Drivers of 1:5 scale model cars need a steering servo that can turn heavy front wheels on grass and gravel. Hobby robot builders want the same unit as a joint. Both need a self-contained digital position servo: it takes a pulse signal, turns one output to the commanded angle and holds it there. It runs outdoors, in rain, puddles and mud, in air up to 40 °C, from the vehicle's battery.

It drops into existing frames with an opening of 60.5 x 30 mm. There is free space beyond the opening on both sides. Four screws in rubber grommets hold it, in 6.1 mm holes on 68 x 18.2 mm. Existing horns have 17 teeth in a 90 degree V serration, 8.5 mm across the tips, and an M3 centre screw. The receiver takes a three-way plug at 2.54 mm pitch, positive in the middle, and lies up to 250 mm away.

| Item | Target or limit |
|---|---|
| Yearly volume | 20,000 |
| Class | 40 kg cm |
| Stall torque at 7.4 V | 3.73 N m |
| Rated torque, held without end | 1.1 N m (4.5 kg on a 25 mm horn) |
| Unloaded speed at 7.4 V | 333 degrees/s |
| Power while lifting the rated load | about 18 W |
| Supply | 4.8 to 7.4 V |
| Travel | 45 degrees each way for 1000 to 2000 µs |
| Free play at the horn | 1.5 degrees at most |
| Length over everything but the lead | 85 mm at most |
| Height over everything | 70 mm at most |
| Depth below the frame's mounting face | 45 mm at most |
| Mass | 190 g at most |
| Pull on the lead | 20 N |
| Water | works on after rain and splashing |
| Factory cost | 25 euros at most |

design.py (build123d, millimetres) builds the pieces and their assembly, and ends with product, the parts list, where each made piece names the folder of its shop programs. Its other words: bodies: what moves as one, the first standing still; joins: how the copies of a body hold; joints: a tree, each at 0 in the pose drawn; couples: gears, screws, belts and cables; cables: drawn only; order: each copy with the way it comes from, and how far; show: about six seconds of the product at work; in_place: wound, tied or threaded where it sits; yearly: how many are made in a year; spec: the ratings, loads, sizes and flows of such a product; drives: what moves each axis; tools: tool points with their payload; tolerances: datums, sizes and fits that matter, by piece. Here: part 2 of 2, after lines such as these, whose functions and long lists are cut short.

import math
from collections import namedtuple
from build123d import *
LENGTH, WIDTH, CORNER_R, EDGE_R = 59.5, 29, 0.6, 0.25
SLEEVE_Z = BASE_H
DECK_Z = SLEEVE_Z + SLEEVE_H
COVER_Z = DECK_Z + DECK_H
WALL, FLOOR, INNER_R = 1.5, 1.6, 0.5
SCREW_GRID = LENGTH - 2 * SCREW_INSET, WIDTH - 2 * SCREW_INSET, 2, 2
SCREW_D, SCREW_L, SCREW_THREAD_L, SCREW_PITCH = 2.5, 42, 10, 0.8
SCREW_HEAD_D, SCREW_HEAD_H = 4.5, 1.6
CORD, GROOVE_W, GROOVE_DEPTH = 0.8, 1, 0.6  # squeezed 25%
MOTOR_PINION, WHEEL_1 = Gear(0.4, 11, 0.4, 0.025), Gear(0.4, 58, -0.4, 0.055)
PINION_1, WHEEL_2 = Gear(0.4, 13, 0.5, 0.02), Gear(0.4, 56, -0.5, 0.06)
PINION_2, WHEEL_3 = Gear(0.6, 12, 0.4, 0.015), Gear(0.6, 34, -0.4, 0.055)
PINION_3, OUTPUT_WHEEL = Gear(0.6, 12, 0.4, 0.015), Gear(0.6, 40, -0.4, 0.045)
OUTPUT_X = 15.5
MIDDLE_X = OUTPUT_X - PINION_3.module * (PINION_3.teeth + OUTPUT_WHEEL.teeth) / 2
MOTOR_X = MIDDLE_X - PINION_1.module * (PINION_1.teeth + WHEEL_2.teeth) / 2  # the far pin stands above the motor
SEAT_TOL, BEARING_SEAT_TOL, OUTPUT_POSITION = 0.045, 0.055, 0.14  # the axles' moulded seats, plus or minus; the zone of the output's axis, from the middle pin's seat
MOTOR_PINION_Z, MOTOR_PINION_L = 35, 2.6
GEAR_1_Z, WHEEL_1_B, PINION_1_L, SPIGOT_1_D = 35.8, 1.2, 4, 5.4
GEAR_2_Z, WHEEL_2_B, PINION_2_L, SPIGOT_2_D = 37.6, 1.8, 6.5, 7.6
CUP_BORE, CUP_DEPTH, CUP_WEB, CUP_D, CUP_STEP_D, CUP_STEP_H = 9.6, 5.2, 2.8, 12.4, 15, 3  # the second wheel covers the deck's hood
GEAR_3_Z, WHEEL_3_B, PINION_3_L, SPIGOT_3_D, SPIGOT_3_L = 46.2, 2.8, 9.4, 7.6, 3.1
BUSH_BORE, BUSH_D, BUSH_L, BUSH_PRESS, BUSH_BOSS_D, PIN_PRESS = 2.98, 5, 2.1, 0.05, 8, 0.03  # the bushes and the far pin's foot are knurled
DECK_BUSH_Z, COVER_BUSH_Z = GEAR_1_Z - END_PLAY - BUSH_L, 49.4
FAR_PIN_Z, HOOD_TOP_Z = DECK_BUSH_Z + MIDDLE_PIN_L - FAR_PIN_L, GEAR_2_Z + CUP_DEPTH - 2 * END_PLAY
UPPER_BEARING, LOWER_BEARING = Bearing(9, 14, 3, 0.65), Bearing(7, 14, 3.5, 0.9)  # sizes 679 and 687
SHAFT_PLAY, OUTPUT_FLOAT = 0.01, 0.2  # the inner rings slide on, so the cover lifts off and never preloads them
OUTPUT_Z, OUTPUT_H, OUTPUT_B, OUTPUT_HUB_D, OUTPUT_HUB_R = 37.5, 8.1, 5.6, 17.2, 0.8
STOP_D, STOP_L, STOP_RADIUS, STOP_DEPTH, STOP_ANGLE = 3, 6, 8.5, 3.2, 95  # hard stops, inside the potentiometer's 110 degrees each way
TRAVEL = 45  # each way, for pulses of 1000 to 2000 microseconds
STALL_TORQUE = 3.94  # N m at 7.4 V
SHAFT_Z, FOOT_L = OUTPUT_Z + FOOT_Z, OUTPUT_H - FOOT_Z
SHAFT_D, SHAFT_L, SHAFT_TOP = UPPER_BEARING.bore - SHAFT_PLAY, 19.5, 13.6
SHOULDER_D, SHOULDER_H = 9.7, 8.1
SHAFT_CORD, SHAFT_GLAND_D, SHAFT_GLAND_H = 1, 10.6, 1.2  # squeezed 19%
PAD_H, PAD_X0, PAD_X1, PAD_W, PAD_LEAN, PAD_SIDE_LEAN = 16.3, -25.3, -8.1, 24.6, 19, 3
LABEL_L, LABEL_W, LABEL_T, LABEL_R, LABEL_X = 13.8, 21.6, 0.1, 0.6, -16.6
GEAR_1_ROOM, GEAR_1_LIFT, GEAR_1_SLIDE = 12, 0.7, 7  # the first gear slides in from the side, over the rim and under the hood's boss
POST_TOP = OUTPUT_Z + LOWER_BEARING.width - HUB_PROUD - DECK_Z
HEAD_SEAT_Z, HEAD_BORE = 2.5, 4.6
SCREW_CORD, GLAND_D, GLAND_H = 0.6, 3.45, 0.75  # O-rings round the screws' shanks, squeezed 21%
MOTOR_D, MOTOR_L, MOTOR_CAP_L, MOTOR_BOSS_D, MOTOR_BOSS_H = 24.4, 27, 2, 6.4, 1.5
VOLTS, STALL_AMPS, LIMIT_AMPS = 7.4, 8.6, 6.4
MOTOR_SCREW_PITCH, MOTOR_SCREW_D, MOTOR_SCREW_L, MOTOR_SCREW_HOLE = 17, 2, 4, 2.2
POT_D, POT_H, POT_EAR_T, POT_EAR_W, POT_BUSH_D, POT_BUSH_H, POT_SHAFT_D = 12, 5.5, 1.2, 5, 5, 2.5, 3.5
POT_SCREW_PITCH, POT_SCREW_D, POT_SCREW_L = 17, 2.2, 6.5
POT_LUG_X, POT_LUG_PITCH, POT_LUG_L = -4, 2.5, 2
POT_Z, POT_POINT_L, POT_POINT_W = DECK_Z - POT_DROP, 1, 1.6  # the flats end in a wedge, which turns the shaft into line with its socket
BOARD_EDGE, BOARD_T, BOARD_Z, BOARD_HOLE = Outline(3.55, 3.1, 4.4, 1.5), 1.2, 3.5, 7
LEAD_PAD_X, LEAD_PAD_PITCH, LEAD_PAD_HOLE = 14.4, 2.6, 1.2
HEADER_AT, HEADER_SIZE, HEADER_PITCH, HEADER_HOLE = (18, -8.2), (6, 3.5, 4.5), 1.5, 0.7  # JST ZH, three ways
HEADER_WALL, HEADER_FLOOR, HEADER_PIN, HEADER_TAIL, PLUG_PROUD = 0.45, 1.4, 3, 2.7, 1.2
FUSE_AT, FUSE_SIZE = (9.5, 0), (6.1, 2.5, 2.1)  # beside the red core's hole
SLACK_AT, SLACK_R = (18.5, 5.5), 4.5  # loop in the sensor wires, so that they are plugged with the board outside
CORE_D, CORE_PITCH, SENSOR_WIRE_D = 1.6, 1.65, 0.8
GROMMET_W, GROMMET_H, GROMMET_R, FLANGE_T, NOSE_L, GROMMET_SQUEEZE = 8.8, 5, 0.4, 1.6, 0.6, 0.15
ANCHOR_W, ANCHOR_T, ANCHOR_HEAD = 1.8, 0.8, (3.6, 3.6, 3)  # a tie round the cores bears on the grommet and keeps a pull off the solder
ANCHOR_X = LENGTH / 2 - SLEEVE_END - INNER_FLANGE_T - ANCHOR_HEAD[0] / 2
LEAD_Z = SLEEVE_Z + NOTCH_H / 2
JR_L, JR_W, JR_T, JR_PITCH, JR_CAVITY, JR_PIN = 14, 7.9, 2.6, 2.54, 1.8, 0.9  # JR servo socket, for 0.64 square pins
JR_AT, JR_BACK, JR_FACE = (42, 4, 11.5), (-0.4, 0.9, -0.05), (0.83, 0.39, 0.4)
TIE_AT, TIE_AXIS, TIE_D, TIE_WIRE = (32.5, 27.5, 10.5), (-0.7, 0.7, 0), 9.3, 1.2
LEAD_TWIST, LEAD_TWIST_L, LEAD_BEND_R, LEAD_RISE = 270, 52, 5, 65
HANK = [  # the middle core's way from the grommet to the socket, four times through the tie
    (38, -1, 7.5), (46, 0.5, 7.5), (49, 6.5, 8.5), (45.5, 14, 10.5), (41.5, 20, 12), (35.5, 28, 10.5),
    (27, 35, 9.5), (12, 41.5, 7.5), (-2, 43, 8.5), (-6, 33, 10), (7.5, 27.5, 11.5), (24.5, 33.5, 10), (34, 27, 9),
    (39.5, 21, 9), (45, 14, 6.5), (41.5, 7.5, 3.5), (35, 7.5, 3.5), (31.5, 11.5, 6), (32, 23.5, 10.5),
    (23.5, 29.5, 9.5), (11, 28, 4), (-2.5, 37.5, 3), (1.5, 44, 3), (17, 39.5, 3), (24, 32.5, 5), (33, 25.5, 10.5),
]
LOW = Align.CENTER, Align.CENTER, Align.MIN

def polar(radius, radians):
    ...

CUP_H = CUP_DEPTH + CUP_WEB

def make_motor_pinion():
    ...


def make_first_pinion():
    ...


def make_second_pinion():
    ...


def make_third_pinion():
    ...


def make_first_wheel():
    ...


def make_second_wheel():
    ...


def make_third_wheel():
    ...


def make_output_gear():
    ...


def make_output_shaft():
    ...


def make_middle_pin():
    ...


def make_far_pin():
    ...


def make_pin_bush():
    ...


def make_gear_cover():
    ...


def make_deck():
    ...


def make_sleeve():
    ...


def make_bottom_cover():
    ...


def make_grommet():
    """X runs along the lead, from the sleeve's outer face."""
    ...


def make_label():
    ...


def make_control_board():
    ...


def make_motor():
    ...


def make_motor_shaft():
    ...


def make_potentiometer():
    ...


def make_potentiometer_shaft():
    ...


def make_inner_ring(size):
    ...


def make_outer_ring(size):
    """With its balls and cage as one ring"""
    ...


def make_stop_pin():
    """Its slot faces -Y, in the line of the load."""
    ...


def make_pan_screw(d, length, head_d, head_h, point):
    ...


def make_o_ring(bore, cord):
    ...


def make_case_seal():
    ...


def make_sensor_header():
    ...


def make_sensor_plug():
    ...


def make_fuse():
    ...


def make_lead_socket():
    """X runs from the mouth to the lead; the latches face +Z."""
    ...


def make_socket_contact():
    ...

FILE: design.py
def make_lead_anchor():
    """X runs along the lead."""
    with BuildPart() as tie:
        with BuildSketch(Plane.YZ):
            SlotCenterToCenter(2 * CORE_PITCH, CORE_D + 2 * ANCHOR_T)
            SlotCenterToCenter(2 * CORE_PITCH, CORE_D, mode=Mode.SUBTRACT)
        extrude(amount=ANCHOR_W / 2, both=True)
        with Locations((0, 0, CORE_D / 2)):
            Box(*ANCHOR_HEAD, align=LOW)
    return tie.part


def make_lead_tie():
    with BuildPart() as tie:
        with Locations((0, 0, -TIE_WIRE * 0.45), (0, 0, TIE_WIRE * 0.45)):
            Torus(TIE_D / 2, TIE_WIRE / 2)
    return tie.part


# ---------------------------------------------------------------- assembly

def meshed(angle, gear, mate, toward):
    """The angle of the mate that lies in that direction, with a gap where the gear has a tooth."""
    return toward + 180 + 180 / mate.teeth - (angle - toward) * gear.teeth / mate.teeth


def at(x, z, angle=0):
    return Location((x, 0, z), (0, 0, angle))


ANGLE_3 = meshed(0, OUTPUT_WHEEL, PINION_3, 180)
ANGLE_2 = meshed(ANGLE_3, WHEEL_3, PINION_2, 180)
ANGLE_1 = meshed(ANGLE_2, WHEEL_2, PINION_1, 0)
MOTOR_ANGLE = meshed(ANGLE_1, WHEEL_1, MOTOR_PINION, 180)
FLIP = Rot(180, 0, 0)
JR_PLACE = Plane(JR_AT, x_dir=JR_BACK, z_dir=Vector(JR_BACK).cross(Vector(JR_FACE)).cross(Vector(JR_BACK))).location
CORNERS = GridLocations(*SCREW_GRID).locations
BOARD_TOP = BOARD_Z + BOARD_T
UPPER_BEARING_Z = SHAFT_Z + SHOULDER_H + OUTPUT_FLOAT


def lead_core(k):
    """One core from its hole in the board to its contact: k is -1 for brown, 0 for red and 1 for orange."""
    start, back = Vector(LENGTH / 2 + FLANGE_T + NOSE_L, 0, LEAD_Z), Vector(JR_BACK).normalized()
    run, rise = polar(1, math.radians(LEAD_RISE))
    way = [((LEAD_PAD_X, k * LEAD_PAD_PITCH, LEAD_Z - LEAD_BEND_R * (1 - run)), (run, 0, rise)), ((LEAD_PAD_X + LEAD_BEND_R * rise, k * (LEAD_PAD_PITCH + CORE_PITCH) / 2, LEAD_Z), (1, -k / 6, 0)),
           ((ANCHOR_X - ANCHOR_W / 2, k * CORE_PITCH, LEAD_Z), (1, 0, 0)), (start + (0, k * CORE_PITCH, 0), (1, 0, 0))]
    hank = Edge.make_spline([start, *HANK, Vector(JR_AT) + back * (JR_L + JR_PITCH)], tangents=[Vector(1, 0, 0), -back], scale=False)

    def spot(s):
        along = hank.tangent_at(s / hank.length)
        left, t = Vector(0, 0, 1).cross(along).normalized(), min(s / LEAD_TWIST_L, 1)
        roll = math.radians(LEAD_TWIST * (t + t * t * (3 - 2 * t)) / 2)
        return hank.position_at(s / hank.length) + (left * math.cos(roll) + along.cross(left) * math.sin(roll)) * (k * CORE_PITCH)

    way += [(spot(s), (spot(s + 0.5) - spot(s - 0.5)).normalized()) for s in range(4, int(hank.length) - 4, 4)]
    way += [((JR_PLACE * Pos(x, -k * JR_PITCH)).position, -back) for x in (JR_L, JR_L - 2 * JR_PIN)]
    return [["case", list(point), list(heading)] for point, heading in way]


def sensor_wire(k):
    """From a lug of the potentiometer, round a slack loop, into the plug."""
    x, y = HEADER_AT[0] + k * HEADER_PITCH, HEADER_AT[1]
    lug_z, plug_z = POT_Z - POT_H - POT_LUG_L, BOARD_TOP + HEADER_SIZE[2]
    way = [((OUTPUT_X + POT_LUG_X, k * POT_LUG_PITCH, lug_z), (0, 0, -1)), ((OUTPUT_X + POT_LUG_X + 3.5, k * HEADER_PITCH + 0.5, lug_z - 3.5), (1, 0.1, -0.1))]
    for quarter in range(4):
        dx, dy = polar(1, math.pi / 2 * (quarter - 1))
        way.append(((SLACK_AT[0] + (SLACK_R - k) * dx, SLACK_AT[1] + (SLACK_R - k) * dy, lug_z - 4 - quarter), (-dy, dx, -0.15)))
    way += [((x - 0.5, y + 5, plug_z + 7), (0.1, -1, -0.3)), ((x, y, plug_z + 2), (0, 0, -1)), ((x, y, plug_z), (0, 0, -1))]
    return [["case", list(point), list(heading)] for point, heading in way]


if __name__ == "__main__":
    bush, case_seal, contact = make_pin_bush(), make_case_seal(), make_socket_contact()
    case_screw, screw_seal = make_pan_screw(SCREW_D, SCREW_L, SCREW_HEAD_D, SCREW_HEAD_H, 0.4), make_o_ring(SCREW_D, SCREW_CORD)
    motor_screw, pot_screw = make_pan_screw(MOTOR_SCREW_D, MOTOR_SCREW_L, 4, 1.6, 0.24), make_pan_screw(POT_SCREW_D, POT_SCREW_L, 4.2, 1.8, 0.8)
    assembly = Compound(children=[
        at(0, 0) * make_bottom_cover(),  # Bottom cover-1
        at(0, SLEEVE_Z) * make_sleeve(),  # Sleeve-1
        at(0, DECK_Z) * make_deck(),  # Deck-1
        at(0, COVER_Z) * make_gear_cover(),  # Gear cover-1
        at(LABEL_X, COVER_Z + PAD_H) * make_label(),  # Label-1
        *[at(0, z) * case_seal for z in (SLEEVE_Z - GROOVE_DEPTH / 2, DECK_Z + GROOVE_DEPTH / 2)],  # Sleeve seal
        at(0, COVER_Z - GROOVE_DEPTH / 2) * case_seal,  # Cover seal-1
        *[at(0, HEAD_SEAT_Z) * corner * FLIP * case_screw for corner in CORNERS],  # Case screw
        *[at(0, HEAD_SEAT_Z + GLAND_H / 2) * corner * screw_seal for corner in CORNERS],  # Screw seal
        at(MOTOR_X, DECK_Z) * make_motor(),  # Motor-1
        at(MOTOR_X, DECK_Z + MOTOR_BOSS_H - MOTOR_L + 0.1) * make_motor_shaft(),  # Motor shaft-1
        *[Pos(MOTOR_X, side * MOTOR_SCREW_PITCH / 2, DECK_Z + FLOOR) * motor_screw for side in (-1, 1)],  # Motor screw
        at(MOTOR_X, MOTOR_PINION_Z, MOTOR_ANGLE) * make_motor_pinion(),  # Motor pinion-1
        at(MIDDLE_X, GEAR_1_Z, ANGLE_1) * make_first_wheel(),  # First wheel-1
        at(MIDDLE_X, GEAR_1_Z, ANGLE_1) * make_first_pinion(),  # First pinion-1
        at(MOTOR_X, GEAR_2_Z, ANGLE_2) * make_second_wheel(),  # Second wheel-1
        at(MOTOR_X, GEAR_2_Z + CUP_DEPTH, ANGLE_2) * make_second_pinion(),  # Second pinion-1
        at(MIDDLE_X, GEAR_3_Z, ANGLE_3) * make_third_wheel(),  # Third wheel-1
        at(MIDDLE_X, GEAR_3_Z + SPIGOT_3_L, ANGLE_3) * FLIP * make_third_pinion(),  # Third pinion-1
        at(OUTPUT_X, OUTPUT_Z) * make_output_gear(),  # Output gear-1
        at(OUTPUT_X, SHAFT_Z) * make_output_shaft(),  # Output shaft-1
        at(OUTPUT_X + STOP_RADIUS, OUTPUT_Z + OUTPUT_H - STOP_DEPTH) * make_stop_pin(),  # Stop pin-1
        at(MIDDLE_X, DECK_BUSH_Z) * make_middle_pin(),  # Middle pin-1
        at(MOTOR_X, FAR_PIN_Z) * make_far_pin(),  # Far pin-1
        at(MIDDLE_X, DECK_BUSH_Z) * bush,  # Pin bush-1
        *[at(x, COVER_BUSH_Z + BUSH_L) * FLIP * bush for x in (MIDDLE_X, MOTOR_X)],  # Pin bush
        at(OUTPUT_X, OUTPUT_Z) * make_inner_ring(LOWER_BEARING),  # Lower bearing inner ring-1
        at(OUTPUT_X, OUTPUT_Z) * make_outer_ring(LOWER_BEARING),  # Lower bearing outer ring-1
        at(OUTPUT_X, UPPER_BEARING_Z) * make_inner_ring(UPPER_BEARING),  # Bearing inner ring-1
        at(OUTPUT_X, UPPER_BEARING_Z) * make_outer_ring(UPPER_BEARING),  # Bearing outer ring-1
        at(OUTPUT_X, UPPER_BEARING_Z + UPPER_BEARING.width + SHAFT_GLAND_H / 2) * make_o_ring(UPPER_BEARING.bore, SHAFT_CORD),  # Shaft seal-1
        at(OUTPUT_X, POT_Z) * make_potentiometer(),  # Potentiometer-1
        at(OUTPUT_X, POT_Z) * make_potentiometer_shaft(),  # Potentiometer shaft-1
        *[Pos(OUTPUT_X, side * POT_SCREW_PITCH / 2, POT_Z - POT_EAR_T) * FLIP * pot_screw for side in (-1, 1)],  # Potentiometer screw
        at(0, BOARD_Z) * make_control_board(),  # Control board-1
        Pos(*HEADER_AT, BOARD_TOP) * make_sensor_header(),  # Sensor header-1
        Pos(*HEADER_AT, BOARD_TOP + HEADER_FLOOR) * make_sensor_plug(),  # Sensor plug-1
        Pos(*FUSE_AT, BOARD_TOP) * make_fuse(),  # Fuse-1
        at(LENGTH / 2, LEAD_Z) * make_grommet(),  # Grommet-1
        at(ANCHOR_X, LEAD_Z) * make_lead_anchor(),  # Lead anchor-1
        JR_PLACE * make_lead_socket(),  # Lead socket-1
        *[JR_PLACE * Pos(JR_PIN, k * JR_PITCH) * contact for k in (-1, 0, 1)],  # Socket contact
        Plane(TIE_AT, z_dir=TIE_AXIS).location * make_lead_tie(),  # Lead tie-1
    ])

BLACK, STEEL, TOUGH_STEEL, BRASS = "#2b2c2f plastic", "case-hardening steel 16MnCr5", "alloy steel 42CrMo4", "brass C360"  # the 42CrMo4 bar comes quenched and tempered to 35 HRC
MOTOR = "brushed DC motor 2427, three-pole ferrite, 7.4 V, 12000 rpm at 0.9 A, 5.3 mN m/A, stall 8.6 A and 41 mN m, run at 6.4 A and 29.15 mN m at most"
POT = "servo potentiometer 5k linear, 220 deg, shaft with two flats"
JR = "JR servo socket, 3 ways, with crimp contacts"
BEARING_679, BEARING_687 = "ball bearing 679, open, greased, 9 x 14 x 3", "ball bearing 687, open, greased, 7 x 14 x 3.5"
CASE_SEAL = "O-ring 46 x 0.8 NBR"
GREASE = "synthetic EP gear grease, NLGI 2, -40 to 150 C, friction 0.08 to 0.1"  # 1 g in all, on every mesh, pin and bore, and on the shaft seal
UP, DOWN = [0, 0, 1], [0, 0, -1]
# Points in the axles' seats, in the deck's and the gear cover's own frames
DECK_SEAT, FAR_PIN_SEAT, MOTOR_PILOT = [MIDDLE_X, 0, DECK_BUSH_Z - DECK_Z + BUSH_L / 2], [MOTOR_X, 0, (FAR_PIN_Z + HOOD_TOP_Z) / 2 - DECK_Z], [MOTOR_X, 0, FLOOR / 2]
POST_SKIN = [OUTPUT_X + (LOWER_BEARING.bore - SHAFT_PLAY) / 2, 0, POST_TOP - LOWER_BEARING.width / 2]
MIDDLE_SEAT, FAR_SEAT = [[x, 0, COVER_BUSH_Z - COVER_Z + BUSH_L / 2] for x in (MIDDLE_X, MOTOR_X)]
BEARING_SEAT = [OUTPUT_X, 0, UPPER_BEARING_Z - COVER_Z + UPPER_BEARING.width / 2]

product = {
    "name": "S8218 giant-scale digital servo, 40 kg cm",
    "yearly": 20000,
    "pieces": {
        "Bottom cover": {"folder": "bottom_cover", "material": "PA6-GF30", "finish": BLACK},
        "Sleeve": {"folder": "sleeve", "material": "aluminium 6063-T6", "finish": "#e0282e anodised aluminium"},
        "Deck": {"folder": "deck", "material": "PA6-GF30", "finish": BLACK},
        "Gear cover": {"folder": "gear_cover", "material": "PA6-GF30", "finish": BLACK},
        "Label": {"folder": "label", "material": "PET", "finish": "#f58a3c plastic"},
        "Grommet": {"folder": "grommet", "material": "rubber NBR", "finish": "black rubber"},
        "Motor pinion": {"folder": "motor_pinion", "material": TOUGH_STEEL, "finish": "steel"},
        "First wheel": {"folder": "first_wheel", "material": TOUGH_STEEL, "finish": "steel"},
        "First pinion": {"folder": "first_pinion", "material": STEEL, "finish": "steel"},
        "Second wheel": {"folder": "second_wheel", "material": STEEL, "finish": "steel"},
        "Second pinion": {"folder": "second_pinion", "material": STEEL, "finish": "steel"},
        "Third wheel": {"folder": "third_wheel", "material": STEEL, "finish": "steel"},
        "Third pinion": {"folder": "third_pinion", "material": STEEL, "finish": "steel"},
        "Output gear": {"folder": "output_gear", "material": STEEL, "finish": "steel"},
        "Output shaft": {"folder": "output_shaft", "material": BRASS, "finish": "brass"},
        "Middle pin": {"folder": "middle_pin", "material": "bearing steel 100Cr6", "finish": "steel"},
        "Far pin": {"folder": "far_pin", "material": "bearing steel 100Cr6", "finish": "steel"},
        "Pin bush": {"folder": "pin_bush", "material": BRASS, "finish": "brass"},
        "Control board": {"folder": "control_board", "material": "FR4", "finish": "red plastic"},
        "Motor": {"bought": MOTOR, "material": "steel", "finish": "zinc steel", "grams": 45,
                  "threads": [{"male": False, "d": MOTOR_SCREW_D, "pitch": 0.4, "from": [0, side * MOTOR_SCREW_PITCH / 2, 0], "to": [0, side * MOTOR_SCREW_PITCH / 2, -3]} for side in (-1, 1)]},
        "Motor shaft": {"bought": MOTOR, "material": "steel", "finish": "steel", "grams": 1},
        "Motor screw": {"bought": "ISO7045 M2x4"},  # with a thread-locking patch
        "Potentiometer": {"bought": POT, "material": "PBT-GF30", "finish": "black plastic", "grams": 1.4},
        "Potentiometer shaft": {"bought": POT, "material": "acetal (POM)", "finish": "black plastic", "grams": 0.2},
        "Potentiometer screw": {"bought": "TAPPING 2.2x6.5"},
        "Bearing inner ring": {"bought": BEARING_679, "material": "bearing steel", "finish": "steel", "grams": 0.45},
        "Bearing outer ring": {"bought": BEARING_679, "material": "bearing steel", "finish": "steel", "grams": 0.9},
        "Lower bearing inner ring": {"bought": BEARING_687, "material": "bearing steel", "finish": "steel", "grams": 0.6},
        "Lower bearing outer ring": {"bought": BEARING_687, "material": "bearing steel", "finish": "steel", "grams": 1.45},
        "Stop pin": {"bought": "slotted spring pin ISO 8752 3 x 6, heavy duty, 6.32 kN", "material": "spring steel", "finish": "oiled spring steel", "grams": 0.2},
        "Case screw": {"bought": "thread-forming pan head screw 2.5 x 42 for plastics, cross recess, black zinc", "material": "steel", "finish": "blackened steel", "grams": 1.7,
                       "threads": [{"male": True, "d": SCREW_D, "pitch": -SCREW_PITCH, "from": [0, 0, SCREW_THREAD_L - SCREW_L], "to": [0, 0, -SCREW_L]}]},
        "Sleeve seal": {"bought": CASE_SEAL, "material": "rubber NBR", "finish": "black rubber", "grams": 0.09},
        "Cover seal": {"bought": CASE_SEAL, "material": "rubber NBR", "finish": "black rubber", "grams": 0.09},
        "Shaft seal": {"bought": "ORING 9x1", "material": "rubber NBR"},
        "Screw seal": {"bought": "ORING 2.5x0.6", "material": "rubber NBR"},
        "Sensor header": {"bought": "JST ZH header B3B-ZR, 3 ways", "material": "PA6", "finish": "white plastic", "grams": 0.1},
        "Sensor plug": {"bought": "JST ZH plug ZHR-3 with crimp contacts", "material": "PA6", "finish": "white plastic", "grams": 0.1},
        "Fuse": {"bought": "chip fuse 7 A, size 2410, glass-epoxy body, opens within 5 s at 14 A", "material": "FR4", "finish": "white plastic", "grams": 0.1},
        "Lead socket": {"bought": JR, "material": "PA6", "finish": "black plastic", "grams": 0.2},
        "Socket contact": {"bought": JR, "material": "phosphor bronze", "finish": "gold", "grams": 0.08},
        "Lead anchor": {"bought": "cable tie 1.8 x 71, nylon, 36 N", "material": "PA6", "finish": "white plastic", "grams": 0.1},
        "Lead tie": {"bought": "elastic cable tie band, doubled", "material": "rubber", "finish": "black rubber", "grams": 0.1},
    },
    "bodies": {
        "case": ["Bottom cover-1"],
        "output": ["Output gear-1", "Output shaft-1", "Stop pin-1", "Bearing inner ring-1", "Lower bearing outer ring-1", "Potentiometer shaft-1"],
        "third gear": ["Third wheel-1", "Third pinion-1"],
        "second gear": ["Second wheel-1", "Second pinion-1"],
        "first gear": ["First wheel-1", "First pinion-1"],
        "rotor": ["Motor shaft-1", "Motor pinion-1"],
    },

    "joins": [
        ["Motor pinion-1", "Motor shaft-1", "press"],
        *[[f"{stage} pinion-1", f"{stage} wheel-1", "press"] for stage in ("First", "Second", "Third")],
        ["Output shaft-1", "Output gear-1", "press"], ["Stop pin-1", "Output gear-1", "press"],
        ["Lower bearing outer ring-1", "Output gear-1", "press"], ["Bearing outer ring-1", "Gear cover-1", "press"],
        ["Pin bush-1", "Deck-1", "press"], ["Pin bush-2", "Gear cover-1", "press"], ["Pin bush-3", "Gear cover-1", "press"],
        ["Far pin-1", "Deck-1", "press"],
        ["Control board-1", "Motor-1", "solder"], ["Sensor header-1", "Control board-1", "solder"], ["Fuse-1", "Control board-1", "solder"],
        ["Sensor plug-1", "Sensor header-1", "press"],  # a friction lock that is undone by hand
        ["Label-1", "Gear cover-1", "glue"],
    ],
    "joints": [
        {"name": "output", "type": "hinge", "on": "case", "moves": "output", "at": [OUTPUT_X, 0, UPPER_BEARING_Z], "axis": UP, "range": [-TRAVEL, TRAVEL]},  # the controller's; the hard stops lie beyond
        {"name": "third gear", "type": "hinge", "on": "case", "moves": "third gear", "at": [MIDDLE_X, 0, GEAR_3_Z], "axis": UP},
        {"name": "second gear", "type": "hinge", "on": "case", "moves": "second gear", "at": [MOTOR_X, 0, GEAR_2_Z + CUP_H], "axis": UP},
        {"name": "first gear", "type": "hinge", "on": "case", "moves": "first gear", "at": [MIDDLE_X, 0, GEAR_1_Z + WHEEL_1_B], "axis": UP},
        {"name": "rotor", "type": "hinge", "on": "case", "moves": "rotor", "at": [MOTOR_X, 0, DECK_Z], "axis": UP},
    ],
    "couples": [
        {"follows": "third gear", "drive": "output", "ratio": -OUTPUT_WHEEL.teeth / PINION_3.teeth, "between": ["Third pinion-1", "Output gear-1"]},
        {"follows": "second gear", "drive": "third gear", "ratio": -WHEEL_3.teeth / PINION_2.teeth, "between": ["Second pinion-1", "Third wheel-1"]},
        {"follows": "first gear", "drive": "second gear", "ratio": -WHEEL_2.teeth / PINION_1.teeth, "between": ["First pinion-1", "Second wheel-1"]},
        {"follows": "rotor", "drive": "first gear", "ratio": -WHEEL_1.teeth / MOTOR_PINION.teeth, "between": ["Motor pinion-1", "First wheel-1"]},
    ],
    # At the current limit, 29.15 mN m x 214.5 x 0.63 gives 3.94 N m; 0.63 holds at a friction of 0.17, and fresh grease does better. 12000 rpm / 214.5 gives 60 degrees in 0.18 s.
    "drives": [{"joint": "output", "by": ["Motor-1", "Motor shaft-1"], "rated": 1.1, "peak": STALL_TORQUE, "speed": 333, "brake": False}],
    "tools": [{"on": "Output shaft-1", "at": [OUTPUT_X, 0, SHAFT_Z + SHAFT_L], "payload_kg": 4.5}],  # the rated torque, on a 25 mm horn
    # Rail VBAT: 4.8 to 7.4 V from the receiver's battery, by the red and brown cores, each 0.33 mm2 of copper, to J1 and then through the 7 A fuse F1. The motor takes 0.9 A unloaded, 2.5 A while it lifts the rated load and 1.6 A (2.1 W) to hold it.
    # Rail +3V3: 20 mA from regulator U2, for controller U1, current amplifier U3, the potentiometer and the low switches' gates.
    # Motor: bridge Q1 to Q4 over shunt R12, which U3 reads at 0.2 V an ampere; the two tabs are soldered into the board at M1. U1's comparator ends each pulse at 6.4 A, which gives the stall torque from 6 V up.
    #   U1 also sums the current's heat and reads its own temperature: it lowers the limit to 2.5 A after 3 s of stall and to 1.6 A above 70 C, and goes on holding.
    # Potentiometer: three wires to plug J2; the wiper goes through a filter to U1's converter.
    # Command pulse, 3 to 5 V: orange core to J1, then a series resistor to U1, which reads 2.3 V as high. There is no brake and no stop button: cutting the supply stops the servo.
    "cables": [
        *[{"d": CORE_D, "finish": colour, "through": lead_core(k)} for k, colour in ((-1, "#8a3528 plastic"), (0, "#ee3b30 plastic"), (1, "#ff9a2e plastic"))],
        *[{"d": SENSOR_WIRE_D, "finish": colour, "through": sensor_wire(k)} for k, colour in ((-1, "black plastic"), (0, "white plastic"), (1, "red plastic"))],
    ],
    "order": [
        {"put": ["Deck-1"]},
        {"put": ["Pin bush-1", "Far pin-1"], "from": UP, "travel": 15},
        {"group": "first gear", "steps": [{"put": ["First wheel-1"]}, {"put": ["First pinion-1"], "from": UP, "travel": 6}]},
        {"put": ["@first gear"], "path": [[0, 0, GEAR_1_LIFT], [0, GEAR_1_SLIDE, 0], [0, 0, 20]], "grease": GREASE},
        {"put": ["Middle pin-1"], "from": UP, "travel": 22, "grease": GREASE},
        {"put": ["Potentiometer-1", "Potentiometer shaft-1"], "from": DOWN, "travel": 20},  # set to mid travel
        {"put": ["Potentiometer screw-1", "Potentiometer screw-2"], "from": DOWN, "travel": 15},
        {"group": "motor", "steps": [{"put": ["Motor-1", "Motor shaft-1"]}, {"put": ["Motor pinion-1"], "from": UP, "travel": 8}]},
        {"put": ["@motor"], "from": DOWN, "travel": 20},
        {"put": ["Motor screw-1", "Motor screw-2"], "from": UP, "travel": 25},
        {"put": ["Sleeve seal-2"], "from": DOWN, "travel": 35},
        {"put": ["Sleeve-1"], "from": DOWN, "travel": 35},
        # On the bench, the lead's bare ends are threaded through the grommet, tied and soldered to the board, and the sensor wires are plugged in.
        # Board, grommet and lead then go in as one, the grommet into its open notch.
        {"group": "board", "steps": [{"put": ["Control board-1"]}, {"put": ["Sensor header-1", "Fuse-1"], "from": UP, "travel": 8},
                                     {"put": ["Grommet-1"], "from": UP, "travel": 8}, {"put": ["Lead anchor-1"], "in_place": "tied"},
                                     {"put": ["Lead socket-1", "Socket contact-1", "Socket contact-2", "Socket contact-3"], "from": [1, 0, 0], "travel": 20},
                                     {"put": ["Sensor plug-1"], "from": UP, "travel": 8}]},
        {"put": ["@board"], "from": DOWN, "travel": 20},
        {"group": "second gear", "steps": [{"put": ["Second wheel-1"]}, {"put": ["Second pinion-1"], "from": UP, "travel": 8}]},
        {"put": ["@second gear"], "from": UP, "travel": 20, "grease": GREASE},
        {"group": "output", "steps": [{"put": ["Output gear-1"]}, {"put": ["Stop pin-1"], "from": UP, "travel": 8}, {"put": ["Output shaft-1"], "from": UP, "travel": 8},
                                      {"put": ["Lower bearing outer ring-1", "Lower bearing inner ring-1"], "from": DOWN, "travel": 8}]},
        {"put": ["@output"], "from": UP, "travel": 20, "grease": GREASE},
        {"group": "third gear", "steps": [{"put": ["Third wheel-1"]}, {"put": ["Third pinion-1"], "from": DOWN, "travel": 8}]},
        {"put": ["@third gear"], "from": UP, "travel": 25, "grease": GREASE},
        {"put": ["Cover seal-1"], "from": UP, "travel": 30},
        {"group": "cover", "steps": [{"put": ["Gear cover-1"]}, {"put": ["Pin bush-2", "Pin bush-3", "Shaft seal-1"], "from": DOWN, "travel": 22, "grease": GREASE},
                                     {"put": ["Bearing inner ring-1", "Bearing outer ring-1"], "from": DOWN, "travel": 22}]},
        {"put": ["@cover"], "from": UP, "travel": 30},
        {"group": "base", "steps": [{"put": ["Bottom cover-1"]}, {"put": ["Sleeve seal-1"], "from": UP, "travel": 6},
                                    {"put": [f"Screw seal-{k}" for k in (1, 2, 3, 4)], "from": DOWN, "travel": 6}]},
        {"put": ["@base"], "from": DOWN, "travel": 12},
        {"put": [f"Case screw-{k}" for k in (1, 2, 3, 4)], "from": DOWN, "travel": 50},
        {"put": ["Label-1"], "from": UP, "travel": 12},
        {"put": ["Lead tie-1"], "in_place": "tied"},
    ],
    # Each wheel is hobbed on an arbor in its socket or seat, and each gear's teeth run true to its bore within 0.03.
    "tolerances": {
        "Deck": {"datums": [[0, -SCREW_GRID[1] / 2, 0], DECK_SEAT, MOTOR_PILOT],
                 "features": [*[{"at": place, "size": [-SEAT_TOL, SEAT_TOL]} for place in (DECK_SEAT, FAR_PIN_SEAT, MOTOR_PILOT)],
                              {"at": POST_SKIN, "size": [-2 * SEAT_TOL, 0], "position": OUTPUT_POSITION}]},
        "Gear cover": {"datums": [[0, (WALL - WIDTH) / 2, 0], MIDDLE_SEAT, FAR_SEAT],
                       "features": [*[{"at": place, "size": [-SEAT_TOL, SEAT_TOL]} for place in (MIDDLE_SEAT, FAR_SEAT)],
                                    {"at": BEARING_SEAT, "size": [-BEARING_SEAT_TOL, BEARING_SEAT_TOL], "position": OUTPUT_POSITION}]},
    },
    "show": [
        {"move": {"output": TRAVEL}, "seconds": 1}, {"move": {"output": -TRAVEL}, "seconds": 1.5}, {"move": {"output": 0}, "seconds": 1},
        {"move": {"output": TRAVEL}, "seconds": 0.6}, {"move": {"output": -TRAVEL}, "seconds": 1}, {"move": {"output": 0}, "seconds": 0.9},
    ],
    "spec": {"grams": 164, "volts": VOLTS, "watts": 18, "loads": [{"joint": "output", "newton_metres": STALL_TORQUE}]},  # watts while it lifts the rated load; 2.1 holding it, 36 stalled
}
